Hospital pharmacies need a robot cabinet that fills syringes and infusion bags with hazardous or sterile drugs. It keeps staff away from needles and the dose away from room air. An operator loads containers at an open, clean-air bench, and the robot draws, mixes, weighs, caps and labels behind it.

An integrator sets up each machine for one pharmacy, with that site's containers, labels and network. Stations must therefore be exchangeable, and tools must fit a standard face. Surfaces are wiped daily with alcohol and sporicide. Opening the machine must stop all dangerous motion. We expect to order 60 a year.

| Need | Target or limit |
|---|---|
| Width x depth x height, all projections | 1600 x 1500 x 2550 mm |
| Mass | 950 kg |
| Load moved by the robot, its gripping tool included | 2.5 kg |
| Air at bench and in chamber | ISO Class 5, downward at 0.36 to 0.54 m/s |
| Chamber over room pressure | at least 10 Pa |
| Syringes | 1 to 60 mL, luer lock, 38 mm needles |
| Vials | 16 to 52 mm across |
| Dose bags | up to 1 L |
| Dose check by weight | to 50 mg or finer |
| Labels | 40 x 40 and 56 x 65 mm, without reloading |
| Waste | two 12 L sharps bins, 310 mm high, 248 mm across |
| Tool face | ISO 9409-1-31.5-4-M5 |
| Load on the bench | 250 N |
| Goods kept above the bench | 100 N on each side |
| Supply | 230 V single phase, 2500 W |
| Cost to make | 110,000 euros each, with at most 80,000 euros of tooling in all |

---

**1. Fit a bench and a clean room into 1.6 m**

A bench and a chamber side by side, each about 1.2 m wide, need 2.4 m. I put the bench in front. The chamber is 1180 mm wide, 750 deep and 1149 high, with a corner taken out for printers. The cabinet body is 1400 x 1325 x 2310 mm.

**2. Move things without shading the air**

A gantry would hang its beams between the ceiling filters and the open drugs. A six-axis arm on the floor leaves the ceiling free. The output cradle lies about 770 mm from its shoulder. The arm measures 330 + 335 + 80 + 190 = 935 mm from shoulder to grip.

A full 1 L bag and the gripper, estimated at 1.75 kg, make about 2.8 kg, so I rate the arm for that and not only for 2.5 kg. With the arm stretched level, 2.8 kg at the grip asks 2.8 x 9.81 x 0.935 = 26 N m of J2. Links estimated at 5, 4, 2.5 and 1.5 kg add about 47 N m.

| Axis | Needed, N m | Rated / peak, N m |
|---|---|---|
| J1 | no weight to hold; 63 speeds the stretched arm up at about 9 rad/s² | 63 / 120 |
| J2 | 73 | 85 / 180 |
| J3 | 30 | 40 / 82 |
| J4 | 8, wrist bent square | 16.6 / 34 |
| J5 | 8 | 10 / 30 |
| J6 | 2.7, load 100 mm off axis | 5.4 / 18 |

J1 to J4 and J6 are hollow cartridges: strain-wave reducer with crossed roller bearing, frameless motor, brake, two encoders and drive. Each is tested on the workbench before it goes into its link. J5 has a belt, because motor and reducer in line do not fit across the fork.

The upper arm is 94 x 52 mm at its waist, with 5 mm walls. Even 73 N m there gives under 3 N/mm². Casting and stiffness set the wall, not strength.

**3. Hold every station to one reference**

A welded frame may be 3 mm out, so stations screwed straight to it would each need shimming. Instead a 30 mm aluminium plate carries the arm, the posts and two 20 mm uprights, and its seats are finished in one set-up. Three M8 bolts hold it on two rails. A fourth would pull it to the frame's twist; the price is a rear left corner that only rests. A probe on the arm touches a target pin, from which the places of the seats are known. Posts with two M6 screws let the integrator change a station.

The frame is mostly 40 x 40 x 5 mm steel tube, whose wall takes M5 threads. Bolted aluminium profile has open grooves that hold dirt.

**4. Dose any syringe in one seat**

The dosing head tilts, so that air rises to the needle or away from it. Stepped slots for barrels of 10, 16, 22 and 29 mm span the range from 1 to 60 mL, and keepers hold flange and thumb rest.

- **Plunger:** I allow 200 N. A 60 mL syringe lies 117 mm above the lead screw, which gives 23 N m of tipping, so two rails side by side carry the slider. With a 2 mm lead and 30 % efficiency the motor needs 0.21 N m. Whether it holds that at 900 rpm is to be tested.
- **Tilt:** with the head estimated at 15 kg, the rated 15 N m allows its centre of mass to lie 100 mm off the axis; where it does lie has to be worked out.
- **Grippers:** 80 N at each jaw on a 9 mm pitch radius needs 2 x 80 x 0.009 = 1.44 N m before friction; the motor gives 1.45, and 2 at its peak. Friction takes it past the rated torque, so it must close on its peak; for how long it may has to be worked out. A spring brake keeps the grip when power fails.

Two cells weigh syringes to 1 mg. A third weighs a hanging bag to 10 mg.

**5. Keep air moving down and out**

Two 600 m³/h filter units serve 0.78 m² of chamber: 0.333 / 0.78 = 0.43 m/s. The bench unit sends 430 m³/h through a slotted field of 0.25 m²: 0.48 m/s. Eighty low slots and two waste chutes let the air out. By the orifice formula they hold about 20 Pa, or about 14 Pa if the label hatch flows freely. This air may carry hazardous drugs: an H14-filtered extractor must blow it outdoors and hold the casing under room pressure, and the loft where the fans draw must be closed off from the casing. The extractor's flow, and slots that keep 10 Pa, have to be worked out. The controller keeps the ports shut for 30 s after a drug was last open. The chamber holds 0.78 x 1.149 = 0.9 m³, so that is 0.333 x 30 / 0.9 = 11 changes of air.

The liner is polished 316 steel, because wet wiping gets under chipped paint. An 8 mm sponge joint to the ceiling takes up the frame's error.

**6. Let hands in, but not near motion**

Each of the four ports has a clear sliding door on a small 15 N axis. A second, inner door at each port would let work go on during loading, but needs four more axes and takes chamber depth. I leave it out, so arm and dosing head wait while a port is open.

The stop button, service doors and lower sides form one safety zone. Port doors and air pressure form a second. Capped syringes up to 10 mL leave by the output port; larger ones leave by the syringe port.

**7. Keep wires out of the wash**

The arm's cores run loose through its hollow joints, and a slip ring crosses J6. The rail-mounted switchgear stands behind a bulkhead, under a drip tray, and faces a screwed rear cover. Cables that rise behind the chamber go round the tray's ends. Floor well and tray drain by 8 mm hoses to a tank with a float switch.

**8. Make sixty without dies**

The tooling limit rules out a die for each arm link. It points to flat blanks, plate and simple patterns.

- **Panels, liner, brackets:** laser-cut and folded, with 1.5 to 4 mm sheet for most.
- **Carrying plate, uprights, bezels:** routed from plate.
- **Five arm links:** sand-cast A356 with 2° draft on the joint bosses, then machined at the seats.
- **Motor cans, shafts, spindles:** turned.
- **Arm covers, vial holders and bag clamp:** printed in PA12.
- **Bought:** reducers, motors, joint drives, bearings, rails, door axes, weigh cells, filter units, screens, printers, pump, switchgear.

**Assembly**

1. Weld the frame, then drill, tap and coat it. Fit the casters.
2. Slide in the plate with liner and uprights. Add the ceiling.
3. Fit the rear stations, dosing head, labeller and store, then the arm, then the front stations.
4. Close the front with the port plate. Fit base floor, bulkhead and switchgear.
5. Add filter units, front panel, access covers and sides.
6. Hang the bench wall with its doors and screens, then cheeks, deck, shelves and canopy.
7. Close roof and rear. Slide in bins and tank.

**Service**

- Bins and tank come out behind magnet-held lower sides.
- Printers, pump and diluent bag are reached by the right service door.
- The dosing head is cleaned through the left one.

**Check against the brief**

- **Size:** met. 1435 x 1359 x 2310 mm over isolator handle, latch, knob and glands. It will not pass a common 2.1 m door, so the buyer must be asked for each site's way in. The extractor must fit into the 240 mm left above, or stand apart.
- **Mass:** met on an estimate of 800 kg; to be weighed. Extractor and larger bench unit must come out of the 150 kg left. Three casters would carry 267 kg each, of 500.
- **2.5 kg handled:** met at full stretch by the table above, which reckons with 2.8 kg.
- **Air speed:** missed at the bench; in the chamber to be tested, like ISO Class 5. Rated flows give 0.43 m/s in the chamber and 0.48 under the bench slots, but only 0.32 if the bench air spreads out to sash, wall and cheeks. The bench unit must give 600 m³/h through slots over all 0.38 m²: 0.167 / 0.38 = 0.44 m/s. The slots must hang below the hood's rails, which cover part of that area, and whether a unit of this flow fits between the rails must be checked.
- **Overpressure:** missed until the extractor is worked out; 14 to 20 Pa calculated without it, and it lowers them. An open syringe or bag port adds 0.067 m² of outlet and leaves about 7 Pa, so the new slots must be sized for that too. The alarm opens at 12 Pa, so 14 Pa leaves little margin. It must measure against the room, because a casing under room pressure would make the chamber seem better than it is.
- **Vials and bags:** met by size. The head's jaws open to 2 x (30 - 1.5) = 57 mm, and a 1 L bag of 124 x 339 mm hangs in a port 472 mm high. A full 1 L bag and the gripper make about 2.8 kg, which is over the 2.5 kg above. The arm is rated for it, with 73 N m of 85 at J2, but lifting it is to be tested, as the gripper's mass is an estimate.
- **Syringes:** missed in part, the rest to be tested. Barrels of 5 and 30 mL, and slim 1 mL ones, fit none of the four seats closely, and the arm's fingers cannot hold the slim ones. Bar, grip and keepers need further steps for these, and the fingers a vee that closes on the slim ones.
- **Dose check:** to be tested. The cells step by 1 and 10 mg, but the falling air presses on a 72 mm pan with about 50 mg, which must stay steady between two readings.
- **Labels:** met, with two printers, whose 60 mm slots pass the 56 mm labels.
- **Bins:** met. The chutes end 7.5 mm above the rims.
- **Tool face:** missed in one point. Screws, dowel and 40 mm rim fit on the arm and on the dosing head, but the arm's face lacks the standard's 20 mm centring bore, so tools must centre on the rim there. The reducer's maker must confirm the room for it. The dosing head's face has the bore. The two screws under it stand on the 31.5 mm circle, since on one of 24 mm they would cut into the bore.
- **Stop on opening:** service doors, lower sides and ports are switched; stopping times are to be tested. The flank covers have no switch, as only the 15 N door axes move behind them.
- **Wiping:** to be tested on the clear polycarbonate, the acetal, the bare aluminium and the painted parts. Sporicides with chlorine or peracetic acid attack acetal, so for a site that uses one, the wiped acetal parts need another plastic.
- **Bench, 250 N:** met as long as no shelf stands on the deck. At mid-span, the front lip sees about 70 N/mm², where 304 steel yields at about 210, and sags 3 mm. With about 120 N under each shelf bracket as well, it would see about 126 N/mm² and sag nearly 6 mm.
- **Goods above, 100 N:** missed until the brackets stand on the deck. At the front edge the load pulls about 200 N on the wall screws. A 6 mm backer spreads this, but the 1.5 mm wall round it may give. The longer brackets, and a stiffer deck lip for both loads, have to be worked out.
- **230 V, 2500 W:** to be tested. The ratings of supplies and fans add up to 2610 W, though not all peak together. So the controller holds the arm's supply at 800 of its 1500 W, which costs speed. With supplies taken as 90 % efficient, all then draws (800 + 240 + 480) / 0.9 + 390 = 2079 W. That leaves 421 W for the extractor and the larger bench unit. At the rate of the present units, the extractor takes 2 x 120 = 240 W for the chamber's 1200 m³/h, and the bench unit 150 x 600 / 430 - 150 = 59 W more. The other 122 W must cover the extractor's duct and the charging of the backup battery.
- **60 a year and cost:** not costed, so neither the 110,000 euros each nor the 80,000 of tooling is shown; parts and patterns have to be priced. Laser-cut sheet, sand castings and printed covers serve it. Our own arm still has to be priced against a bought one.

The model that follows does not yet have the extractor with its closed loft and new slots, the larger bench unit with its lower slots, the further syringe steps with their finger vee, the longer shelf brackets with their stiffer deck lip, the alarm's tapping to the room, or the bore in the arm's tool face. All of them hold up its release.

design.py (build123d, millimetres) builds the pieces and their assembly, and ends with product, the parts list, where each made piece names the folder of its shop programs. Its other words: bodies: what moves as one, the first standing still; joins: how the copies of a body hold; joints: a tree, each at 0 in the pose drawn; stops: copies that meet at the end of a range; couples: gears, screws, belts and cables; springs: their two ends; cables: drawn only; order: each copy with the way it comes from, and how far; show: about six seconds of the product at work; carries: the load of its use; yearly: how many are made in a year; spec: the ratings, loads, sizes and flows of such a product; drives: what moves each axis; tools: tool points with their payload. Part 1 of 8:

FILE: design.py
"""IV compounding robot: a loading bench under a canopy, and behind it a clean chamber in which a six-axis arm serves its stations."""

import math
from bisect import bisect
from collections import defaultdict
from contextlib import contextmanager
from functools import cache
from itertools import accumulate, combinations
from types import SimpleNamespace as Sizes

from build123d import *


PITCH = {2: 0.4, 2.5: 0.45, 3: 0.5, 4: 0.7, 5: 0.8, 6: 1, 8: 1.25, 10: 1.5, 12: 1.75}
CLEAR = {2: 2.4, 2.5: 2.9, 3: 3.4, 4: 4.5, 5: 5.5, 6: 6.6, 8: 9, 10: 11}
HEAD = {2: 3.8, 2.5: 4.5, 3: 5.5, 4: 7, 5: 8.5, 6: 10, 8: 13, 10: 16}  # ISO 4762
BALL_BEARINGS = {"6801": (12, 21, 5, 14.9), "6804": (20, 32, 7, 23.8), "6805": (25, 37, 7, 28.8), "6001": (12, 28, 8, 17.1)}  # bore, outside, width, inner ring
WASHER, SMALL_WASHER = (6.4, 12, 1.6), (3.2, 7, 0.5)  # ISO 7089 M6 and M3
COUNTERSINK = 2.24  # ISO 10642, in diameters
LEAD_IN = 0.5
PRESS = 0.02
BEARING_FIT = 0.01  # tight on the shaft, k5, and in the housing, M7
BEARING_PLAY, WAVE_WASHER = 0.02, 0.8  # seat H7 of a rotor bearing, and the fitted height of the spring behind the rear one
SLIP = 0.04
DRAFT = 2


def circle_of(pcd, count, start=0):
    return [(pcd / 2 * math.cos(a), pcd / 2 * math.sin(a)) for a in (math.radians(start + 360 * k / count) for k in range(count))]


def grid(xs, ys):
    return [(x, y) for x in xs for y in ys]


def both(size):
    return (-size, size)


def window(at, size, play=0):
    return (at[0] - size[0] / 2 - play, at[0] + size[0] / 2 + play, at[1] - size[1] / 2 - play, at[1] + size[1] / 2 + play)


def around(at, points):
    return [(at[0] + x, at[1] + y) for x, y in points]


def fixing(points, way, size, length):
    """Screws whose heads bear at these points of the cabinet, on a face that looks along way."""
    return Sizes(points=points, way=way, size=size, length=length)


RIGHT, LEFT, BACKWARD, FRONTWARD, UPWARD, DOWNWARD = (1, 0, 0), (-1, 0, 0), (0, 1, 0), (0, -1, 0), (0, 0, 1), (0, 0, -1)

# ---------------------------------------------------------------- sizes of the cabinet

HALF, HEIGHT, DEPTH = 700, 2310, 1040
SHEET = 1.5
WALL_Y, POST_FRONT, POST_BACK, CHEEK_BACK = 10, -285, -228, 50
CHEEK_T, CHEEK_ROUND = 40, 6
CHEEK_IN = HALF - CHEEK_T
TOE, KNEE, GUSSET, SEAM, SHOULDER_Z, CHEEK_TIP, CROWN_Y = 368, 615, 762, 1782, 2016, 2170, -85
SKIRT, KICK, LOW_SEAM, HOOD_EDGE, HIGH_SEAM, SIDE_TOP = 15, 45, 570, 1565, 1790, 2290
HOOD_BACK, SIDE_FRONT, LOW_SIDE_FRONT, SIDE_ROUND = 262, 290, 55, 15
CANOPY_Y, BAND, DARK_Y, DARK_LINE, SILL = -283, (1940, 1970), -276, 1613, 1585
SASH_T, SASH_LOW, SASH_NOTCH = 5, 1265, (353, 384, 1466)
SASH_CLAMP_AT, SASH_STAYS, STAY_SCREWS = grid(both(628), [1747]), ((-1, 1290), (1, 1490)), (-12, 0, 12)
DOORS = {  # service doors: front, rear, bottom and top; gap over them; heights of the hinges; latch
    1: Sizes(box=(472, 1006, 1018, 1744), gap=9, hinges=(1105, 1655), latch=(542, 1240), prefix=""),
    -1: Sizes(box=(360, 1006, 790, 1744), gap=2, hinges=(880, 1654), latch=(430, 1267), prefix="left "),
}
DOOR_HINGE_Y = 1007
SIDE_VENT, SIDE_PULL, FLANK_PULL = (465, 645, 580, 640), (465, 645, 505, 555), (61, 154, 995, 1062)
ISOLATOR, ISOLATOR_DEPTH = (905, 995, 650, 730), 60  # in the left side
FLANK_X, FLANK_WINDOW, FLANK_MAGNET, FLANK_MAGNETS = HALF - 1, (40, 235, 620, 1515), (20, 3), grid((26, 248), (650, 1490))  # window and magnets
PANE_X, PANE_T, CHANNEL, CHANNEL_Z = HALF - CHEEK_T / 2, 6, 10, (590, 1560)

DECK_Z, DECK_FRONT, DECK_LIP, DECK_HEM, DECK_REAR = 635, -250, 27, 18, 42
SHELF_Z, SHELF_FRONT, SHELF_RIM, SHELF_T, SHELF_ROUND, SHELF_FOOT = 848, -270, 26, 2, 40, 665
SHELF_ENDS = {-1: -62, 1: 165}  # inner ends of the left and right shelf
BACKER, BACKER_AT, BACKER_SCREWS = (80, 240, 6), {hand: (end + hand * 30, 705) for hand, end in SHELF_ENDS.items()}, grid([29], both(103))  # behind each bracket
BACKER_THREADS = [p for hand, at in BACKER_AT.items() for p in around(at, [(hand * x, z) for x, z in BACKER_SCREWS])]
DECK_ROW, SHELF_ROW = (z for _, z in BACKER_THREADS[:2])
WALL_NUTS = grid(both(600), (DECK_ROW, SHELF_ROW)) + grid((-360, 410), [DECK_ROW])

BEZEL_T = 12
SURROUND = [(-493, 1480), (347, 1480), (347, 945), (157, 945), (157, 662), (-50, 662), (-50, 945), (-493, 945)]
PORTS = {"Syringe": (-449, -96, 973, 1163), "Bag": (-15, 127, 702, 1174), "Vial": (169, 324, 970, 1170), "Output": (434, 614, 1352, 1443)}
PORT_ROUND, SLEEVE_FRONT, DOOR_GAP = 12, 29, 1  # a door runs DOOR_GAP clear of both its seals, and the chamber's overpressure washes the gap outward
MONITOR, MONITORS, MONITOR_EARS = (320, 174), [(-272, 1360), (138, 1360)], grid(both(169), both(70))
TOUCH, TOUCH_AT, TOUCH_EARS, TOUCH_BEZEL = (200, 256), (520, 1131), grid(both(112), both(110)), (372, 668, 950, 1302)
OUTPUT_BEZEL, OUTPUT_BEZEL_SCREWS = (372, 668, 1328, 1477), grid((388, 652), (1342, 1463))[:3]
PORT_BUTTONS, OUTPUT_BUTTON, STOP_AT, START_AT, BUTTON_HOLE = [(-435, 1199), (8, 1199), (192, 1199)], (400, 1402), (-586, 1256), (-586, 1200), 22.3
LIGHT_LEAD, WALL_GROMMET, FLOOR_GROMMET = (590, 1576), (7, 4.4, 4), (12.5, 4, 12)  # hole, bore and length; those in the floor grip their cable
STOP_PLATE = (-629, -543, 1171, 1295)
HINGE_BAR, HINGE_BAR_T, HINGE_CLIPS = (-257, 76, 1481, 1527), 24, (-206, -106, 23)
DOOR_PLANE, DOOR_T, DOOR_SCREWS = 20, 5, grid([0], both(10))
CARRIAGE_FACE, DOOR_BEAM = DOOR_PLANE + DOOR_T - WALL_Y - SHEET, 40
PORT_DOORS = {port: Sizes(x=x, ear=ear, neck=neck, stroke=stroke, up=up, guides=guides) for port, x, ear, neck, stroke, up, guides in (  # belt axis, height of the ear, inner edge of its neck, heights of the guides
    ("Syringe", -480, 1222, -452, 215, -1, (965, 1140)), ("Bag", -38, 1222, -9, 490, -1, (694, 1080)), ("Vial", 340, 1222, 312, 215, -1, (965, 1145)), ("Output", 640, 1320, 614, 100, 1, (1450,)))}
DOOR_GUIDE = Sizes(off=7, width=20, length=60, height=17.5, slot=8, play=0.3, screws=grid([14], both(10)))  # on the side away from the axis, off from the port's edge
DOOR_ARM_T, DOOR_ARM_EDGE, DOOR_ARM_SCREWS = 3, -456, grid([-462.5], (995, 1150))  # carries the wide syringe door

# Frame of welded tube
TUBE, TUBE_WALL, TUBE_ROUND, FRAME_X, HOOD_TUBE = 40, 5, 7.5, 640, 60  # EN 10210; the wall carries M5 threads
FRAME_IN = FRAME_X - TUBE / 2
CASTER_H, PAD, PAD_T = 102, 100, 12
SHIM = (5.5, 15, 3)  # between the front posts and the side panels: it is peeled or doubled to suit the welded frame
LEG_Y, MAIN_Y, REAR_Y = WALL_Y + SHEET + TUBE / 2, SIDE_FRONT + SHEET + SHIM[2] + TUBE / 2, DEPTH - SHEET - TUBE / 2
BOTTOM_Z, MID_Z, HOOD_Z, UPPER_Z, TOP_Z = 110, LOW_SEAM - SHEET - TUBE / 2, SILL + SHEET + TUBE / 2, HIGH_SEAM - TUBE / 2, 2280
LEG_TOP, HOOD_RAIL_FRONT, TOP_RAIL_FRONT = 620, -262, -70
PLATE_RAILS, CEILING_RAILS, HOOD_RAILS, ROOF_RAILS, FLOOR_RAILS = (150, 900), (150, 900), (-255, -12), (70, REAR_Y), (LEG_Y, 520, REAR_Y)
HOOD_BAR = 12  # the front one of the hood's rails is a flat bar on edge, so that the air passes close behind the sash
BULKHEAD_RAIL = (616, MID_Z - 3)  # it stays clear of the carrying plate
RAIL_HOLES = (-500, -170, 170, 500)
CASTERS = grid(both(FRAME_IN - PAD / 2), (LEG_Y + (TUBE + PAD) / 2, REAR_Y - (TUBE + PAD) / 2))

# Chamber and the machined structure that carries it
PLATE_HALF, PLATE_Y, PLATE_T, UPRIGHT_T = 615, (130, 945), 30, 20
PLATE_BOLTS = [(-500, PLATE_RAILS[0]), (500, PLATE_RAILS[0]), (500, PLATE_RAILS[1])]
PLATE_Z = MID_Z + TUBE / 2
PLATE_TOP = PLATE_Z + PLATE_T
FLOOR, CEILING = PLATE_TOP + SHEET, UPPER_Z - TUBE / 2 - SHEET
CEILING_GAP = 8  # the seal in it takes up the 3 by which the welded frame may be high or low
LINER_TOP = CEILING - CEILING_GAP
LINER_X, LINER_FRONT, LINER_BACK, BAY_X, BAY_Y, LINER_SEAM, LINER_ROUND, LINER_LIP = 590, 170, 920, 380, 440, 250, 25, 618
HEADER_Z, PORT_PLATE_T, PORT_PLATE_TOP, UPSTAND = 1540, 3, 1560, 20
BASE_FLOOR_T = 3
BASE_Z = BOTTOM_Z + TUBE / 2 + BASE_FLOOR_T

ARM_AT, HEAD_AT, MIXERS, STORE_AT, CAPPER_AT = (-50, 540), (500, 1050), [(-200, 1400), (40, 1400)], (200, 770), (235, 270)
SCALES = [(-300, 660, 35), (-400, 846, 0)]  # place and turn, under the sweep of arm and dosing head
TEACH_AT, CUPS_AT, CARTRIDGE_AT = (-240, 460, 12), (270, 375, 0), (390, 260, 90)
POSTS = [*SCALES, TEACH_AT, CUPS_AT, CARTRIDGE_AT]
POST_D, POST_H, POST_SCREWS = 50, 130, [(-14, 0), (14, 0)]
CHUTES, CHUTE_D, CHUTE_END = [(-210, 300), (90, 300)], 100, 452  # they end just over the rims of the bins
HATCH_AT, HATCH, HATCH_WINDOW, HATCH_SCREWS = (660, 1200), (200, 210), (146, 150), grid(both(86), (-70, 45))
ACCESS = {  # openings behind the service doors, as (y, z): the right one for the store, the labeller and the alcove, the left one for the dosing head, scales, mixers and floor
    1: [(500, 1360), (830, 1360), (830, 1700), (500, 1700)],
    -1: [(415, 1170), (650, 1170), (650, 860), (860, 860), (860, 1700), (415, 1700)],
}
ACCESS_T, ACCESS_PITCH, GASKET = 2, 200, (8, 3)
WELL_AT, WELL, WELL_WALL, WELL_FLANGE, WELL_SCREWS = (-427.5, 500), (70, 140, 70), 8, (124, 12), grid(both(53), both(50))  # under the needle
WELL_ROUND = 12
LABEL_RAIL_Z, LABEL_RAIL_SCREWS, LABEL_HOLDER_SCREWS = 1070, (-95, 95), (-7, 7)
PRINTER_RAIL_Z, PRINTER_SHELF_T, PRINTERS = 1007, 4, (-38, 38)
PUMP_X, PUMP_AT, PUMP_SCREWS, PUMP_FEET, PUMP_LEAD = 568, (512, 1090), [(-42, 0), (42, 0)], grid(both(48), [24]), (440, 512)  # in the printer bay, facing the service door
HOOK_AT, NOZZLE_AT, ALCOVE_EXHAUST, TAP_AT = (520, 1600), (485, 1180), 350, (860, 900)  # hook and needle in the step of the liner; tapping for the chamber's pressure in its right wall
CAMERAS, SPOTS, UV_LAMPS = [(-330, 1660), (-50, 1660), (230, 1660)], grid((-380, 40, 460), [205]) + [(-200, 850), (40, 850)], [(-470, 840), (550, 205)]
DECK_GROMMETS = [SPOTS[-1], (0, 800)]
CHAMBER_FANS, CHAMBER_FAN, CHAMBER_FAN_FLANGE = both(335), (530, 720, 330), (540, 790)
BENCH_FAN, BENCH_FAN_FLANGE, FAN_RIM, BENCH_FAN_RIM = (1180, 224, 260), (1236, 266), 25, 12
DIFFUSER_SLOT, DIFFUSER_SLOTS = (145, 5), grid([153 * (k - 3.5) for k in range(8)], range(-240, -39, 10))  # 430 m3/h come down at 0.48 m/s, from end to end of the bench
EXHAUST_SLOT, EXHAUST_ROWS = (100, 10), range(670, 783, 16)

ROOF_Z = TOP_Z + TUBE / 2
MAGNET, MAGNET_SPACER = (25, 8), 16
BULKHEAD_Y, BULKHEAD_FLANGE, BULKHEAD_TOP, GUARD = 596, 34, BULKHEAD_RAIL[1] - TUBE / 2, (594, 1004, 88, 566)  # round the electrics
LANE, GATES, GATE = 470, (-500, -60, 330), (120, 22)  # height of the cables under the carrying plate, and their ways through the bulkhead
EARTH_X, PLATE_EARTH_Y, POST_EARTH_Z, PANEL_EARTH = 59, 800, 330, (682, 200)  # bare seats for the earth wires
PANEL_SWITCH_AT, SWITCH_T, SWITCH_SCREWS, BIN_SENSORS = (MAIN_Y, 250), 12.5, grid([0], both(20)), [(x, 330) for x, _ in CHUTES]  # on the front posts behind the lower sides, and in the bulkhead
DRIP_TRAY, DRIP_TRAY_T, DRIP_POCKET, DRIP_DRAIN = (-550, 520, 922, 1032), 20, (-544, 514, 928, 1008), (498, 994)  # under the exhaust, over the switchgear
DRIP_TRAY_Z = MID_Z - TUBE / 2 - DRIP_TRAY_T
REAR_HATCH, REAR_COVER_SCREWS = (-505, 505, 255, 505), grid((-515, -170, 170, 515), (245, 515))  # before the switchgear
FIX = Sizes(
    magnets=[fixing([(s * (HALF - SHEET), y, z) for y in (170, 880) for z in (BOTTOM_Z, MID_Z)], (s, 0, 0), 5, 45) for s in both(1)],
    bulkhead=[fixing([(x, BULKHEAD_RAIL[0], BULKHEAD_TOP - SHEET) for x in RAIL_HOLES], DOWNWARD, 5, 10), fixing([(x, BULKHEAD_RAIL[0], BASE_Z + SHEET) for x in RAIL_HOLES], UPWARD, 5, 8)],
    guards=[fixing([(s * (FRAME_X + TUBE / 2 + SHEET), y, z) for y in (680, 970) for z in (BOTTOM_Z, MID_Z)], (s, 0, 0), 5, 10) for s in both(1)],
    panel_switches=[fixing([(s * (FRAME_X + TUBE / 2 + SWITCH_T), *p) for p in around(PANEL_SWITCH_AT, SWITCH_SCREWS)], (s, 0, 0), 4, 16) for s in both(1)],
    drip_tray=[fixing([(x, REAR_Y, DRIP_TRAY_Z) for x in RAIL_HOLES], DOWNWARD, 5, 30)],
    earth=[fixing([(EARTH_X, PLATE_RAILS[1], MID_Z - TUBE / 2 - 1)], DOWNWARD, 4, 6), *(fixing([(s * (FRAME_X + TUBE / 2 + 1), REAR_Y, POST_EARTH_Z)], (s, 0, 0), 4, 6) for s in both(1))],
    middle_side=[fixing([(s * FRAME_X, y, z) for s in both(1) for z in (700, 1180, 1500)], way, 5, length) for y, way, length in ((SIDE_FRONT, FRONTWARD, 16), (DEPTH, BACKWARD, 10))],
    upper_side=[fixing([(s * FRAME_X, y, (HIGH_SEAM + 1 + SIDE_TOP) / 2 + z) for s in both(1) for z in both(170)], way, 5, length) for y, way, length in ((SIDE_FRONT, FRONTWARD, 16), (DEPTH, BACKWARD, 10))],
    hood_side=[fixing([(s * FRAME_X, y, ROOF_Z + SHEET) for s in both(1) for y in (100, 220)], UPWARD, 5, 10), fixing([(s * FRAME_X, y, HOOD_EDGE) for s in both(1) for y in (-180, -40)], DOWNWARD, 5, 10)],
    rear=[fixing([(x, DEPTH, z) for x in RAIL_HOLES for z in (BOTTOM_Z, MID_Z, UPPER_Z, TOP_Z)], BACKWARD, 5, 10)],
    roof=[fixing([(x, y, ROOF_Z + SHEET) for x in RAIL_HOLES for y in ROOF_RAILS], UPWARD, 5, 10)],
    base_floor=[fixing([(x, y, BASE_Z) for x in both(RAIL_HOLES[-1]) for y in (LEG_Y, REAR_Y)], UPWARD, 5, 10)],
    ceiling=[fixing([(x, y, CEILING) for x in (-500, -170, 170) for y in CEILING_RAILS], DOWNWARD, 5, 10)],
    chamber_fans=[fixing([(x, y, HIGH_SEAM + SHEET + 3) for x in RAIL_HOLES for y in CEILING_RAILS], UPWARD, 5, 10)],
    bench_fan=[fixing([(x, y, HOOD_Z + TUBE / 2 + 3) for x in both(RAIL_HOLES[-1]) for y in HOOD_RAILS], UPWARD, 5, 10)],
    sill=[fixing([(x, HOOD_RAILS[0], SILL - SHEET) for x in RAIL_HOLES], DOWNWARD, 5, 10)],
    light=[fixing([(x, HOOD_RAILS[1], SILL - SHEET - 8) for x in RAIL_HOLES], DOWNWARD, 5, 16)],
    wall_foot=[fixing([(x, WALL_Y, 582) for x in both(FRAME_X)], FRONTWARD, 5, 10)],
    printer_shelf=[fixing([(FRAME_X, y, PRINTER_RAIL_Z + TUBE / 2 + PRINTER_SHELF_T) for y in (470, 880)], UPWARD, 5, 10)],
    port_plate=[fixing([(x, LINER_FRONT - PORT_PLATE_T, z) for x in both(608) for z in (680, 1000, 1300)], FRONTWARD, 5, 8)],
    **{name: [fixing([(x, WALL_Y - SHELF_T, z) for x, z in points if z == row], FRONTWARD, 5, length) for points, length in ((WALL_NUTS, 8), (BACKER_THREADS, 10))]
       for name, row in (("deck", DECK_ROW), ("shelves", SHELF_ROW))},
)
FRONT_STUDS = grid(both(FRAME_X), (250, 470))
# Threads in the inner faces of the cheeks, as (y, z)
SLOPE = math.degrees(math.atan2(CROWN_Y - CANOPY_Y, HEIGHT - 2 - SHOULDER_Z))
CANOPY_EARS = (70, 220)  # up the slope
CHEEK_BOLTS = {"upper": [(-45, TOP_Z), (25, TOP_Z)], "lower": [(-238, HOOD_Z - 10), (LEG_Y, 400), (LEG_Y, 540)]}
CANOPY_SCREWS = [(CANOPY_Y + s * math.sin(math.radians(SLOPE)) + 26 * math.cos(math.radians(SLOPE)), SHOULDER_Z + s * math.cos(math.radians(SLOPE)) - 26 * math.sin(math.radians(SLOPE))) for s in CANOPY_EARS]
BAND_SCREWS, FASCIA_SCREWS, DARK_SCREWS = [(-255, sum(BAND) / 2)], [(-255, 1815), (-255, 1910)], [(-250, 1660), (-250, 1750)]
DECK_SCREWS, SHELF_SCREW, STAY_Y = [(-220, DECK_Z - 16), (-90, DECK_Z - 16)], (-245, SHELF_Z - 14), -256


# ---------------------------------------------------------------- sizes of the arm

SHOULDER_HEIGHT, SHOULDER_OUT, UPPER_ARM, ELBOW_OFFSET, FOREARM, WRIST = 330, 50, 330, 35, 335, 80  # axis to axis
J1_FACE, SIDE_FACE, J4_FACE = 190, 60, 160  # output faces of J1, of J2 and J3, and of J4
SPIGOT, RIM = 2, 4  # a link reaches over the output by SPIGOT; the casting round the reducer ends RIM behind it
CAST_WALL, LIP = 5, 0.4  # the lip of a joint's seal is pressed back by LIP
BRAKE_FLAT, PHASES = 0.6, (-20, 0, 20)  # depth of the two flats that turn a brake disc; angles at which the three leads leave a can


def cartridge_sizes(**given):
    """A joint cartridge along z, with its output face on z = 0: reducer, shield, motor can, brake, drive."""
    s = Sizes(**given)
    s.shaft_d, s.seat_d, s.width, _ = BALL_BEARINGS[s.bearing]
    s.seat = -RIM - s.flange_t
    s.can_face = -s.length - s.width - 2
    s.stator_back = s.can_face - 3 - s.stator_l
    s.can_floor = s.stator_back - 6
    s.can_back = s.can_floor - s.width - 2
    s.brake_back = s.can_back - s.brake_t
    s.board = s.brake_back - 6
    s.tail = s.board - 6
    s.can_d, s.can_pcd, s.brake_pcd = s.stator_d + 5, s.body_d - HEAD[s.small] - 1, s.stator_d - 8
    s.recess_d, s.rim_d, s.sleeve_d = s.flange_d + 10, s.flange_d + 20, s.bore - 1
    s.mounts, s.outputs = circle_of(s.pcd, 6, 30), circle_of(s.out_pcd, s.out_count, 45)
    s.lead_z, s.end_d, s.encoder = s.stator_back - 3, s.shaft_d - 2 * BRAKE_FLAT, s.board + 4.5
    s.can_screws, s.brake_screws = circle_of(s.can_pcd, 4, 45), circle_of(s.brake_pcd, 3, 60)
    return s


LARGE = cartridge_sizes(size=25, flange_d=112, flange_t=12, body_d=90, length=40, pcd=101, screw=5, out_d=72, out_pcd=54, out_screw=6, out_count=6,
                        bearing="6805", bore=20, stator_d=70, stator_l=24, rotor_d=42, hub_d=28, brake_t=14, small=3, lead_d=2.6, socket=16)  # leads of 2.5 mm2
MEDIUM = cartridge_sizes(size=20, flange_d=90, flange_t=10, body_d=70, length=32, pcd=80, screw=4, out_d=56, out_pcd=40, out_screw=5, out_count=6,
                         bearing="6804", bore=16, stator_d=50, stator_l=22, rotor_d=31, hub_d=23, brake_t=12, small=3, lead_d=2, socket=12)  # 1.5 mm2
SMALL = cartridge_sizes(size=14, flange_d=66, flange_t=7, body_d=53, length=24, pcd=59.5, screw=3, out_d=40, out_pcd=31.5, out_screw=5, out_count=4,  # ISO 9409-1-31.5-4-M5
                        bearing="6801", bore=9, stator_d=38, stator_l=13, rotor_d=21, hub_d=14, brake_t=9, small=2, lead_d=1.2, socket=8)  # 0.5 mm2
LEAD_BUSH = (3.8, 4.8, 4)  # bore, outside, length; one for each lead of a stator
SLIP_RING = Sizes(d=12.5, length=14, legs=10, rotor_d=8)  # behind the drive of J6
SEAT_RING, LINK_PAD = 17, 10  # metal behind a reducer's flange, and under the screws of an output

FOOT, FOOT_T, FOOT_SCREWS, FOOT_DOWELS = 196, 16, grid(both(78), both(78)), [(-88, 0), (88, 0)]
BASE_D, SPOT_FACE = (158, 146), 2
TURRET_D, TURRET_T, TURRET_PILOT, SHOULDER_FOOT = 170, 12, 90, 12
TURRET_SCREWS, TURRET_HEADS = circle_of(150, 6)[1:], TURRET_T + SHOULDER_FOOT - 0.4
J2_AT = (SHOULDER_OUT, 0, SHOULDER_HEIGHT - J1_FACE)
BACK_FACE = 56  # the machined back of shoulder and elbow, from the arm's middle plane
UPPER_ARM_T = 64
CAP_DEPTH, CAP_WALL, CAP_SCREW = 24, 3, 4
CORD, GROOVE, GROOVE_IN = 2, (2.7, 1.5), 22  # O-ring of a cap, inside its screws: squeezed by a quarter

# Rows of the castings: along the link, across it, along the joint axis, fullness.
SHOULDER_ROWS = [(16, -62, 62, -54, 54, 2.2, 0), (45, -61, 70, -52, 52, 2.4, 0), (90, -46, 104, -52, 52, 3, 0), (130, -24, 122, -52, 52, 4, 0), (212, -22, 122, -52, 52, 4, 0)]
UPPER_ARM_ROWS = [(-71, -71, 71, -28, 28, 4, 0), (10, -71, 71, -28, 28, 4, 0), (100, -53, 53, -27, 27, 3.5, 0), (190, -47, 47, -26, 26, 3.2, 0), (260, -52, 52, -27, 27, 3.5, 0),
                  (320, -60, 60, -28, 28, 4, 0), (390, -60, 60, -28, 28, 4, 0)]
ELBOW_ROWS = [(-61, -61, 61, -52, 52, 4, 0), (10, -61, 63, -52, 52, 4, 0), (60, -46, 86, -52, 52, 3, 0), (110, -23, 91, -54, 54, 2.2, 0), (140, -20, 90, -55, 55, 2, 0), (160, -20, 90, -55, 55, 2, 0)]
FOREARM_ROWS = [(-6, -55, 55, -55, 55, 2, 0), (8, -55, 55, -55, 55, 2, 0), (40, -58, 58, -47, 47, 3, 0), (80, -58, 58, -43, 43, 4, 0), (165, -58, 58, -43, 43, 4, 0), (218, -58, 58, -43, 43, 4, 0)]

J5_AT = FOREARM - J4_FACE
FORK_IN, FORK_OUT, FORK_ROOT, FORK_STEP = 35.5, 48, 102, 21.5
J5_MOTOR_AT, J5_MOTOR, J5_MOTOR_PCD, J5_MOTOR_L = 61, 40, 46, 100  # 114 from J5, for a belt of 300
J5_WINDOW = 25  # half the opening for the motor
J5_PLATE_T, J5_PLATE_SCREWS = 4, grid((-29, 31), both(12))
J5 = Sizes(body_d=52, flange_d=66, flange_t=6, pcd=59.5, out_d=34, out_pcd=23, shaft_d=8)
J5_PULLEY_D, J5_BELT_AT, J5_BELT_W = 22.3, 57, 6  # 24 teeth, 3 mm pitch
FORK_COVER_SCREWS = [(J5_MOTOR_AT + 55, -22), (J5_MOTOR_AT + 55, 22)]
TRUNNION_D, TRUNNION_SCREWS = 38, circle_of(48, 3)
WRIST_BALL, WRIST_FLAT, WRIST_BORE = 84, 33.5, 48
FORK_WALL, DRIVER_WAY = 7, MEDIUM.out_d - 2  # root of the fork, and the hole in it for the screws of J4
WRIST_SEAL, FORK_GASKET = (41, 48), (2.5, 1, 0.7)  # bore and outside; width, free and squeezed height


# ---------------------------------------------------------------- sizes of the gripper and the stations

GRIPPER, GRIPPER_TIES, GRIPPER_DOWELS = (50, 130), [(0, -57), (0, 57)], [(-14, -47), (14, 47)]
TOOL_PLATE, MOTOR_FLOOR, RACK_Z, LID_Z, LID_TOP, GRIP_Z, FINGER_TIP = 8, 63, 68, 78, 85, 190, 205
FINGER_W = 14
PAD_RUBBER, VEE_PAD, VIAL_PAD, VIAL_PAD_Z = 1.5, (FINGER_W, 8), (FINGER_W, 52), 140
MODULE, PINION_TEETH, BACKLASH = 1, 18, 0.08
PITCH_R, RACK_BACK, RACK_SPAN, FINGER_X, FINGER_SCREWS = MODULE * PINION_TEETH / 2, 22, (-56.5, 26.5), 17.5, (-19.5, -10.5)
RACK_PLAY, TONGUE, LID_SLOT = 0.2, (6.6, -23, -7), (7, 51)  # a rack hangs clear of the housing on the tongue of its finger, and covers the slot in the lid at every opening
GRIPPER_LEAD, GRIP_MOTOR_L, RACK_WAY = (-GRIPPER[0] / 2, 26, 20), 48, 57.5  # the ways of the racks end inside the housing
GRIP_MOTOR_SCREWS, PROBE_AT, JAW_STROKE, VEE = [(0, -14), (0, 14)], (-19.5, 36), 30, 7

DRUM, DRUM_ROUND, DRUM_PLATE, FACE_Z, FACE_T = (260, 490), 70, 8, 88, 20
DRUM_PILLARS, DRUM_WRAP_SCREWS, DRUM_RIM_SCREWS, DRUM_FACE_SCREWS = grid(both(100), both(178)), both(110), both(160), grid(both(40), [-178])
MGN12H = Sizes(rail=(12, 180, 8), holes=grid([0], range(-75, 76, 25)), sunk=4.5, carriage=(27, 45.4), gap=3, height=13, screws=grid(both(10), both(10)), thread=3.5)
MGN12C = Sizes(rail=(12, 130, 8), holes=grid([0], (-37.5, -12.5, 12.5, 37.5)), sunk=4.5, carriage=(27, 34.7), gap=3, height=13, screws=grid(both(10), both(7.5)), thread=3.5)
FINGER_CARRIAGE_Y, FINGER_SOLE, FINGER_BASE, TONGUE_TOP = 17.5, LID_TOP + MGN12C.height, 5, LID_TOP + 5  # 80 N at the grip load a carriage with 7.8 N m; it bears 13.7
MGN9C = Sizes(rail=(9, 135, 6.5), holes=grid([0], range(-60, 61, 20)), sunk=3.5, carriage=(20, 29), gap=2, height=10, screws=grid(both(7.5), both(5)), thread=3)
SLED_Z, SLED_T, SLED = DRUM_PLATE + MGN12H.height, 6, (74, -158, 95)
SLED_RAILS, SLED_CARRIAGE_Y, SLIDER_Y, SLIDER_L = grid(both(55), [-50]), -34, -6, 28
PLUNGER_RAILS = grid((0, 28), [-68])  # 200 N on a 60 mL syringe load each carriage to 0.42 of its static rating
INSERTION_X, PLUNGER_X, SCREW_HEIGHT, BRACKET_Y, BRACKET_SCREWS, NUT_BLOCK_Y = 99, -34, 32, 30, both(14), -58
NUT_BLOCK_SCREWS, BAR_POSTS = grid((58, 68), [NUT_BLOCK_Y - 6]), grid(both(66), (63, 86))
NEMA_17, LEAD = grid(both(15.5), both(15.5)), 2
INSERTION, PLUNGER = (-45, 80), 130  # forward, the needle of a 3 mL syringe goes 27 into the port of a bag; back, that of a 60 mL one clears a vial
PEDESTAL_Y, PEDESTAL_Z, PEDESTAL_SCREWS = 205, 20, circle_of(31.5, 2)  # clear of the centring bore
SYRINGE_Z, BAR_Y, BAR_Z, HOOK_TOP, HOOK_T = 150, (56, 93), FACE_Z + FACE_T + 2, 44.4, 12
SEATS = ((29, 26, 26), (22, 18, 12), (16, 14.4, 0), (10, 7.5, -10.5))  # barrel, way for the rod, and height over SYRINGE_Z, for 60, 20, 10 and 1 to 3 mL
SEAT_TOP, RECESS, GRIP_T, KEEPER_HORN = 32, 2.6, 3, (12, 14)  # length and angle of a horn
HOOK_ARM, HOOK_SCREWS, HOOK_ARM_SCREWS, PILLAR_D = (24, 20), both(8), both(6), 14
VIAL_D, BARREL_D, ROD_D = 36, SEATS[2][0], 13
BOARD, BOARD_HOLES, STANDOFF = (110, 72), grid(both(50), both(31)), 8
MOTOR_SOCKETS, SUPPLY_SOCKET, INPUT_SOCKET, BUS_SOCKET = grid((-28, 0, 28), [-28]), (-32, 28), (0, 28), (30, 28)
HEAD_BOARD, BOARD_FEET, BRACKET_T = (-116, 85, 50), grid(both(63), [16]), 3  # it stands on edge beside the sled

COUPLING_SCREWS = grid([8.5], (-6, -17))  # off the axis and along it: one clamps each shaft
SPINDLE_D, SPINDLE_NOSE, SPINDLE_TAIL, SPINDLE_SCREWS, GEAR_MOTOR_SCREWS, HUB_Z, HUB_SCREWS = 60, 40, -25, circle_of(74, 3, 30), circle_of(50, 4, 45), 50, circle_of(26, 3, 60)
DISC_D, DISC_T, MIXER_RAIL_SCREWS, FORK_SCREWS = 170, 12, grid([0], both(60)), grid(both(11), [74.5])
JAW_SHUT, JAW_TRAVEL, JAW_L, JAW_FOOT, MIXER_AXIS = 4, 24, 41, 23.5, 38  # for vials of 16 to 52
JAW_CARRIAGE_Y, FORK_Y = JAW_L - MGN9C.carriage[1] / 2, JAW_SHUT + JAW_L + JAW_TRAVEL
SPRING = Sizes(wire=0.8, d=8, coils=20, free=65, z=16.5, in_jaw=24, in_fork=3)  # 7 N shut, 18 N open
SPRING_L = SPRING.in_jaw + JAW_TRAVEL + SPRING.in_fork
POCKET_DEPTHS = (*[18] * 8, 12, 8)  # 14 or more of every body stands out for the fingers
INDEX_AT, INDEX_MAGNET, INDEX_SEAT, INDEX_WAY = (62, 0), (6, 3), 5.9, 28  # a magnet pressed into the back of each disc passes its sensor; room for the nut behind the liner
MIXER_INDEXES, STORE_INDEX = [p for at in MIXERS for p in around(at, [INDEX_AT])], around(STORE_AT, [INDEX_AT])
STORE_D, STORE_T, STORE_POCKETS, STORE_VIALS = 250, 25, circle_of(185, 10, 20), (52, 42, *[VIAL_D] * 6, 24, 16)
SCALE_BASE_T, CELL, CELL_SCREWS, CELL_BOSS = 18, (160, 90, 75), [(-88, 0), (88, 0)], (10, 0)
SADDLE_ROOT, SADDLE_H, BIG_BARREL_D = 18, 30, 29
SADDLE_AXIS = SADDLE_ROOT + BIG_BARREL_D / 2 / math.sin(math.radians(45))
PORT_Y, PORT_SHELF_Z, PORT_SHELF_SCREWS, SYRINGE_X, SADDLES = 88, 1066, both(18), -250, (-10, -40, -110)  # the fingers reach this far; the gripper stays in the chamber
OUTPUT_SEAT = Pos(510, 130) * Rot(0, 0, 45)  # turned toward the arm: a full, capped 10 mL syringe of 186 spans 146 of the 154 opening; larger ones go out by the syringe port
OUTPUT_SADDLES = [tuple((OUTPUT_SEAT * Pos(x, 0)).position)[:2] for x in both(22)]
VIAL_HOLDERS, VIAL_SLOPE, VIAL_BED, VIAL_RESTS, VIAL_HOLDER_SCREWS = (982, 1066), 20, (28, 16), ((0, 22), (46, 62)), grid([48], both(11))
BAG_CLAMP_AT, BAG_CLAMP_SCREWS, BAG_PEG, BAG_PEG_OUT = (100, 1100), grid([0], both(45)), (0, 20), 48
BAG_CELL, BAG_CELL_SCREWS, BAG_CELL_GAP = (-25, 25, -120, 62, 24), grid([0], (-105, -80)), 2  # outside the sleeve; the clamp stands off its wall
CAPPER_FEET, CAPPER_SCREWS, CAPPER_H, CAPPER_LIFT = grid([0], both(30)), grid(both(31), [0]), 80, 20
CAPPER_CASE, CAPPER_ROTOR, CAP_JAW_H, CAP_JAW_SCREWS = 95, 25, 16, grid(both(4.5), [11])  # heights
CAP_VEE, CAP_JAW_OPEN, CAP_JAW_STROKE = 3, 5, 7  # the vees shut to 5.2 and open to 17
CAPPER_PINION, CAPPER_JOURNAL = 8, 6  # pitch circle of the pinion between the two racks, and its journal
CAP_JAW_PER_DEGREE = math.radians(CAPPER_PINION / 2)
CUPS = grid(both(62), [0])
CARTRIDGE, CARTRIDGES_AT, CAPS, CAP_D = (110, 50), grid([0], both(36)), grid(range(-45, 46, 15), (-15, 0, 15)), 13.4
DOCK, DOCK_T, DOCK_POCKET = (130, 134), 16, 8

CONTROLLER_AT, CONTROLLER = (-350, 785), (440, 300, 150)
COMPUTER_AT, COMPUTER = (20, 800), (190, 220, 80)
BATTERY_AT, BATTERY = (420, 720), (340, 150, 210)
TANK_AT, TANK_H = (450, 300), 262
CARRIER, CARRIER_H, CARRIER_HEM, BIN_SEAT = (-590, 215, 250), 60, 45, 220  # left end, right end, width
BIN_STOP_D = 20
BIN_STOPS = grid((-400, 100), [CHUTES[0][1] - (CARRIER[2] + BIN_STOP_D) / 2]) + [(CARRIER[1] + BIN_STOP_D / 2, CHUTES[0][1] + 80)]
SWITCHGEAR_Y, SWITCHGEAR_H, SWITCHGEAR_T, SWITCHGEAR_FEET, DIN_Z, DIN_SCREWS = 944, 320, 4, grid((-400, 0, 400), [965]), 400, (-490, -145, 200)  # the units face the rear
SWITCHGEAR_HALF, SWITCHGEAR_WINDOWS = 510, [(x0, x1, 294, 334) for x0, x1 in ((-320, -140), (30, 205))]  # for the cables of the lower terminals
SWITCHGEAR = {"Mains filter": (50, 100, 75), "Breaker": (90, 85, 70), "Contactor": (45, 85, 78), "Supply 48 V": (60, 125, 84), "Safety relay": (45, 100, 82), "Station terminals": (40, 55, 55),
              "Supply 24 V": (60, 125, 84), "Network switch": (40, 110, 80), "Pressure monitor": (52, 90, 70), "Terminal block": (70, 55, 55)}  # width, height, depth
DIN_ROW = {"filter": "Mains filter", "breaker": "Breaker", "K1": "Contactor", "K2": "Contactor", "48 V": "Supply 48 V", "safety": "Safety relay", "K3": "Contactor", "K4": "Contactor",
           "stations": "Station terminals", "24 V": "Supply 24 V", "network": "Network switch", "pressure": "Pressure monitor", "terminals": "Terminal block"}
DIN_GAP = 2
DIN_PLACES = {key: DIN_SCREWS[0] - 10 + end - DIN_GAP - SWITCHGEAR[name][0] / 2 for (key, name), end in zip(DIN_ROW.items(), accumulate(SWITCHGEAR[name][0] + DIN_GAP for name in DIN_ROW.values()))}
BASE_BOARDS = grid((290, 410), [410]) + [(350, 300)]
GLAND_AT, EARTH_AT = (335, 200), (DIN_PLACES["terminals"], 255)


# ---------------------------------------------------------------- features

UP = (Align.CENTER, Align.CENTER, Align.MIN)
DOWN = (Align.CENTER, Align.CENTER, Align.MAX)
CUT = Mode.SUBTRACT
MIDDLE = [(0, 0)]


def top(z):
    return Pos(0, 0, z)


def under(z):
    """A face that looks down; x is kept and y turns round."""
    return Pos(0, 0, z) * Rot(180, 0, 0)


def from_behind(points):
    """Points (x, z) of the cabinet, on a face that looks to the rear."""
    return [(-x, z) for x, z in points]


def behind(z, points):
    """A face that looks back, with the points where they were."""
    return under(z), [(x, -y) for x, y in points]


def facing(way, at):
    """A face through at that looks along way."""
    return Location(Plane(at, z_dir=way))


def holes(face, points, d, depth):
    with Locations(*[face * Pos(*p) for p in points]):
        Cylinder(d / 2, depth, align=DOWN, mode=CUT)


def cross_holes(way, points, d, depth, tap=False):
    """Holes from the given points in space, into a face that looks along way."""
    with Locations(*[facing(way, p) for p in points]):
        Cylinder(d / 2, depth, align=DOWN, mode=CUT)
        if tap:
            Cylinder((d - PITCH[d]) / 2, depth + 2 * PITCH[d], align=DOWN, mode=CUT)


def tapped(face, points, size, depth):
    """Blind threads, with the core hole running on."""
    holes(face, points, size, depth)
    holes(face, points, size - PITCH[size], depth + 2 * PITCH[size])


def counterbored(face, points, size, depth, sunk):
    holes(face, points, CLEAR[size], depth)
    holes(face, points, math.ceil(HEAD[size]) + 0.5, sunk)


def outline(points):
    """A sketch through corners (x, y) or (x, y, radius)."""
    area = sum(a[0] * b[1] - b[0] * a[1] for a, b in zip(points, [*points[1:], points[0]]))
    with BuildSketch() as sketch:
        Polygon(*[p[:2] for p in (points if area > 0 else points[::-1])], align=None)
        for x, y, radius in (p for p in points if len(p) > 2 and p[2]):
            fillet(sketch.vertices().sort_by_distance((x, y, 0))[0], radius)
    return sketch.sketch


def rectangle(x0, x1, y0, y1, r=0):
    return [(x0, y0, r), (x1, y0, r), (x1, y1, r), (x0, y1, r)]


def prism(points, z0, z1, mode=Mode.ADD, on=Plane.XY):
    extrude(on.offset(z0) * outline(points), z1 - z0, dir=on.z_dir, mode=mode)


def block(x0, x1, y0, y1, z0, z1, r=0, mode=Mode.ADD):
    prism(rectangle(x0, x1, y0, y1, r), z0, z1, mode)


def disc(d, z0, z1, at=MIDDLE, mode=Mode.ADD):
    with Locations(*[(x, y, min(z0, z1)) for x, y in at]):
        Cylinder(d / 2, abs(z1 - z0), align=UP, mode=mode)


def turned(profile, at=Location(), mode=Mode.ADD):
    """A revolve of corners (diameter, z) or (diameter, z, radius); a negative radius is a chamfer."""
    corners = []
    for before, p, after in zip([profile[-1], *profile], profile, [*profile[1:], profile[0]]):
        here = Vector(p[0] / 2, p[1])
        if len(p) > 2 and p[2] < 0:
            corners += [tuple(here - (Vector(q[0] / 2, q[1]) - here).normalized() * p[2])[:2] for q in (before, after)]
        else:
            corners.append((here.X, here.Y, *p[2:]))
    revolve(at * (Plane.XZ * outline(corners)), Axis.Z.located(at), mode=mode)


def ring(bore, d, z0, z1):
    turned([(bore, z0), (d, z0), (d, z1), (bore, z1)])


def slots(points, length, width, depth, turn=0):
    with BuildSketch() as sketch:
        with Locations(*points):
            SlotOverall(length, width, rotation=turn)
    extrude(sketch.sketch, depth, both=True, mode=CUT)


def strip(path, t):
    """The section of a sheet along corners (x, y) or (x, y, inside radius); the metal lies to the left of the path."""
    points = [Vector(p[:2]) for p in path]
    lefts = [Vector(-(b - a).Y, (b - a).X).normalized() for a, b in zip(points, points[1:])]
    near, far = [], []
    for p, corner, a, b in zip(points, path, [lefts[0], *lefts], [*lefts, lefts[-1]]):
        q, turn, r = p + (a + b) * (t / (1 + a.dot(b))), a.cross(b).Z, corner[2] if len(corner) > 2 else t
        near.append((p.X, p.Y, 0 if abs(turn) < 1e-9 else r + t * (turn > 0)))
        far.append((q.X, q.Y, 0 if abs(turn) < 1e-9 else r + t * (turn < 0)))
    return near + far[::-1]


def flange(side, at, span, depth, t, r=None, hem=0):
    """A flange folded down from a sheet that lies under z = 0: its outer face stands at that x or y, on side "+x", "-x", "+y" or "-y"."""
    way, r = int(side[0] + "1"), r or t
    path = [(at - way * (r + 2 * t), 0), (at, 0, r), (at, -depth), *[(at - way * hem, -depth)] * bool(hem)]
    on, span = (Plane.XZ, [-v for v in span]) if side[1] == "x" else (Plane.YZ, span)
    prism(strip(path[::-way], t), min(span), max(span), on=on)


def pan(x0, x1, y0, y1, t, flanges, radii={}, hems={}):
    """A panel whose face lies on z = 0, with flanges {side: depth} folded down and open corners."""
    back = {side: (radii.get(side, t) + t) * (side in flanges) for side in ("-x", "+x", "-y", "+y")}
    gap = {side: 2 * t * (side in flanges) for side in back}
    block(x0 + back["-x"], x1 - back["+x"], y0 + back["-y"], y1 - back["+y"], -t, 0)
    along = {"x": (y0 + back["-y"] + gap["-y"], y1 - back["+y"] - gap["+y"]), "y": (x0 + back["-x"] + gap["-x"], x1 - back["+x"] - gap["+x"])}
    for side, depth in flanges.items():
        flange(side, {"-x": x0, "+x": x1, "-y": y0, "+y": y1}[side], along[side[1]], depth, t, radii.get(side), hems.get(side, 0))


def rim_of(part, z):
    """The outer edges of the flat faces at that height."""
    return [edge for face in part.faces().filter_by(Plane.XY) if abs(face.center().Z - z) < 1e-6 for edge in face.outer_wire().edges()]


# ---------------------------------------------------------------- lofted bodies

def loft_section(x, y0, y1, z0, z1, n, mid, slope, side):
    """The outline across X at x: y0 to y1 wide at height mid, z0 to z1 high. n: 2 an ellipse, 3 full, 6 nearly square; (above, below) if they differ. Both halves lean in from mid by slope, the draft."""
    y, half, edges = (y0 + y1) / 2, (y1 - y0) / 2, []
    for high, power in zip((z1 - mid, z0 - mid), n if isinstance(n, tuple) else (n, n)):
        if abs(high) < 1e-6:
            edges.append(Edge.make_line((x, y1, mid), (x, y0, mid)))
            continue
        lean = min(slope * abs(high), 0.6 * half)
        turns = [k * math.pi / 400 for k in range(401)]
        rise = [abs(math.sin(t)) ** (2 / power) if 0 < k < 400 else 0 for k, t in enumerate(turns)]
        fine = [Vector(x, y + (half - lean * r) * math.copysign(abs(math.cos(t)) ** (2 / power), math.cos(t)), mid + high * r) for t, r in zip(turns, rise)]
        run = [0, *accumulate((b - a).length for a, b in zip(fine, fine[1:]))]
        spots = [(bisect(run, s := run[-1] * k / 12) - 1, s) for k in range(1, 12)]
        points = [fine[0], *(fine[i] + (fine[i + 1] - fine[i]) * ((s - run[i]) / (run[i + 1] - run[i])) for i, s in spots), fine[-1]]
        ways = [Vector(0, -lean, way * high).normalized() * (run[-1] / 12) for way in (1, -1)]
        edges.append(Edge.make_spline(points, ways, parameters=list(range(13)), scale=False))
    return Wire([edges[side < 0], Edge.make_line((x, y0, mid), (x, y1, mid))] if side else edges)


def rounded(s, depth, how):
    """Rows that close the end s over depth: a "dome", a barrel about "y" or "z" (which narrows at its tip, for draft), or "flat" with an edge of that radius."""
    x, y0, y1, z0, z1, n, mid = s
    y, out = (y0 + y1) / 2, []
    for f in (0.12, 0.2, 0.3, 0.4, 0.5, 0.6, 0.7, 0.8, 0.87, 0.93, 0.97, 0.99, 1):
        fy, fz = {"dome": (f, f), "y": (1, f), "z": (f, 1 - (1 - f) ** 4 * 1.3), "flat": (1, 1)}[how]
        edge = abs(depth) * (1 - f) * (how == "flat")
        out.append((x + depth * (1 - math.sqrt(1 - f * f)), y + (y0 - y) * fy + edge, y + (y1 - y) * fy - edge, mid + (z0 - mid) * fz + edge, mid + (z1 - mid) * fz - edge, n, mid))
    return out


def even(rows):
    """Rows at even steps, on curves that pass through the given ones and never overshoot them: a loft through uneven sections bulges."""
    flat = [(*r[:5], *(r[5] if isinstance(r[5], tuple) else (r[5], r[5])), r[6]) for r in rows]
    steps = [math.hypot(b[0] - a[0], max(abs(v - u) for u, v in zip(a[1:5], b[1:5]))) for a, b in zip(flat, flat[1:])]
    rates = [[(v - u) / h for u, v in zip(a, b)] for a, b, h in zip(flat, flat[1:], steps)]
    slopes = [rates[0], *([2 * p * q / (p + q) if p * q > 0 else 0 for p, q in zip(a, b)] for a, b in zip(rates, rates[1:])), rates[-1]]
    out, count = [], min(max(round(sum(steps) / 15), 20), 40)
    for i in range(count):
        s, k = i * sum(steps) / (count - 1), 0
        while k < len(steps) - 1 and s > steps[k]:
            s, k = s - steps[k], k + 1
        t, h = s / steps[k], steps[k]
        r = [(1 + 2 * t) * (1 - t) ** 2 * a + t * (1 - t) ** 2 * h * p + t * t * (3 - 2 * t) * b + t * t * (t - 1) * h * q for a, b, p, q in zip(flat[k], flat[k + 1], slopes[k], slopes[k + 1])]
        out.append((*r[:5], (r[5], r[6]), r[7]))
    return out

def laid(rows, wall, start, end, past):
    rows = [(*r[:5], r[5] if len(r) > 5 else 2.5, r[6] if len(r) > 6 else (r[3] + r[4]) / 2) for r in rows]
    if wall:
        slope = lambda k, i: (rows[min(k + 1, len(rows) - 1)][i] - rows[max(k - 1, 0)][i]) / (rows[min(k + 1, len(rows) - 1)][0] - rows[max(k - 1, 0)][0])
        rows = [(r[0], *(r[i] + wall * math.hypot(1, slope(k, i)) * (1 if i % 2 else -1) for i in range(1, 5)), *r[5:]) for k, r in enumerate(rows)]
    for way, how in ((1, start), (-1, end)):
        first, rest = (rows[0], rows[1:]) if way > 0 else (rows[-1], rows[-2::-1])
        first = (first[0] + way * (wall if how else -past * bool(wall)), *first[1:])
        rows = ((rounded(first, way * max(how[0] - wall, 1), how[1]) if how else [first]) + rest)[::way]
    return even(rows)


def lofted(rows, wall=0.0, start=None, end=None, side=0, past=1.0, draft=1.5, at=Plane.XY):
    """A smooth solid along X through rows (x, y0, y1, z0, z1, n, mid); n and mid may be left off; mid = z0 (a flat bottom) is for solid bodies with square or dome ends only.
    start, end: (depth, "dome", "y", "z" or "flat") closes that end inside the first or last x, round or with an edge radius, and the next row lies further in than depth; None cuts it square and leaves it open.
    With wall: the room inside, which runs past an open end. side: 1 or -1 gives only what lies above or below mid; a room then reaches 1 past it, so that a half shell is the one less the other. at: where X, Y and Z lie."""
    rows = [(*r[:6], r[6] - side * bool(wall)) for r in laid(rows, wall, start, end, past)]
    near = [(rows[max(k - 1, 0)], rows[min(k + 1, len(rows) - 1)]) for k in range(len(rows))]
    steep = [min(math.hypot(1, max(abs(b[1] - a[1]), abs(b[2] - a[2])) / (b[0] - a[0])), 4) for a, b in near]
    return Solid.make_loft([at * loft_section(*r, math.tan(math.radians(draft)) * s, side) for r, s in zip(rows, steep)])


# ---------------------------------------------------------------- standard parts

def make_screw(kind, size, length):
    with BuildPart() as screw:
        tip = [(0, -length), (size, -length, -0.1 * size), (size, 0)]
        if kind == "ISO4762":
            height, key = size, 0.8 * size
            turned([*tip, (HEAD[size], 0), (HEAD[size], height, -0.08 * size), (0, height)])
        elif kind == "ISO10642":
            height, key = 0, 0.6 * size
            turned([*tip[:2], (size, (1 - COUNTERSINK) * size / 2), (COUNTERSINK * size, 0), (0, 0)])
        else:
            height, key, head = 0.55 * size, 0.6 * size, min(1.9 * size, 10.5)
            turned([*tip, (head, 0), (head, 0.08 * size), (0.9 * head, 0.22 * size), (0.45 * head, height), (0, height)])
        with BuildSketch(Plane.XY.offset(height)):
            RegularPolygon(key / 2, 6, major_radius=False)
        extrude(amount=-(height or 0.7 * size) / 2, mode=CUT)
    return screw.part


def make_nut(size, flats, height):
    with BuildPart() as nut:
        with BuildSketch():
            RegularPolygon(flats / 2, 6, major_radius=False)
            Circle(size / 2, mode=CUT)
        extrude(amount=height)
    return nut.part


def make_stud(size, length):
    with BuildPart() as stud:
        turned([(0, 0), (size, 0), (size, length, -0.12 * size), (0, length)])
    return stud.part


def make_pin(d, length):
    with BuildPart() as pin:
        turned([(0, 0), (d, 0, -0.5), (d, length, -0.5), (0, length)])
    return pin.part


def make_ring(bore, d, height):
    with BuildPart() as part:
        ring(bore, d, 0, height)
    return part.part


def make_magnet(d, height):
    with BuildPart() as magnet:
        disc(d, 0, height)
    return magnet.part


def make_insert():
    with BuildPart() as insert:
        ring(*INSERT[:2], -INSERT[2], 0)
    return insert.part


def make_bearing_inner(number):
    bore, _, width, shoulder = BALL_BEARINGS[number]
    return make_ring(bore, shoulder, width)


def make_bearing_outer(number):
    _, d, width, shoulder = BALL_BEARINGS[number]
    with BuildPart() as outer:
        turned([(shoulder + 0.2, 0.3), (d - 4, 0.3), (d - 4, 0), (d, 0), (d, width), (d - 4, width), (d - 4, width - 0.3), (shoulder + 0.2, width - 0.3)])
    return outer.part


# ---------------------------------------------------------------- joint cartridges

def make_reducer_housing(s):
    """Circular spline and outer ring of the crossed roller bearing."""
    with BuildPart() as housing:
        turned([(s.out_d + 0.4, -RIM), (s.flange_d, -RIM, -LEAD_IN), (s.flange_d, s.seat), (s.body_d, s.seat), (s.body_d, -s.length, -LEAD_IN), (s.out_d + 0.4, -s.length)])
        counterbored(top(-RIM), s.mounts, s.screw, s.flange_t, s.screw + 0.2)
        holes(under(-s.length), s.can_screws, s.small, 9)
    return housing.part


def make_reducer_output(s):
    """Flexspline on the inner ring of the crossed roller bearing."""
    with BuildPart() as output:
        turned([(s.sleeve_d + 0.1, 0), (s.out_d, 0, -LEAD_IN), (s.out_d, 3 - s.length), (s.out_d - 2, 3 - s.length), (s.out_d - 2, -s.length / 2), (s.sleeve_d + 0.1, -s.length / 2)])
        holes(top(0), s.outputs, s.out_screw, s.length / 2 - 2)
        holes(top(0), [output_dowel(s)], 5, 6)
    return output.part


def make_wave_generator(s):
    with BuildPart() as generator:
        ring(s.shaft_d - PRESS, s.out_d - 2.4, 3 - s.length, -s.length / 2 - 2)
    return generator.part


def make_shield(s):
    """Carries the front bearing, which locates the rotor, and centres the can on the reducer."""
    with BuildPart() as shield:
        lip, seat, front = s.seat_d - 3, s.seat_d + BEARING_PLAY, -s.length
        turned([(lip, front + 2), (s.out_d + 0.4 - SLIP, front + 2, -LEAD_IN), (s.out_d + 0.4 - SLIP, front), (s.body_d - 0.5, front), (s.body_d - 0.5, s.can_face),
                (s.stator_d - SLIP, s.can_face), (s.stator_d - SLIP, s.can_face - 2, -LEAD_IN), (seat, s.can_face - 2, -LEAD_IN), (seat, s.can_face - 2 + s.width), (lip, s.can_face - 2 + s.width)])
        holes(top(front), s.can_screws, CLEAR[s.small], s.width + 2)
    return shield.part


def lead_faces(s):
    return [Rot(0, 0, angle) * facing(RIGHT, (s.can_d / 2, 0, s.lead_z)) for angle in PHASES]
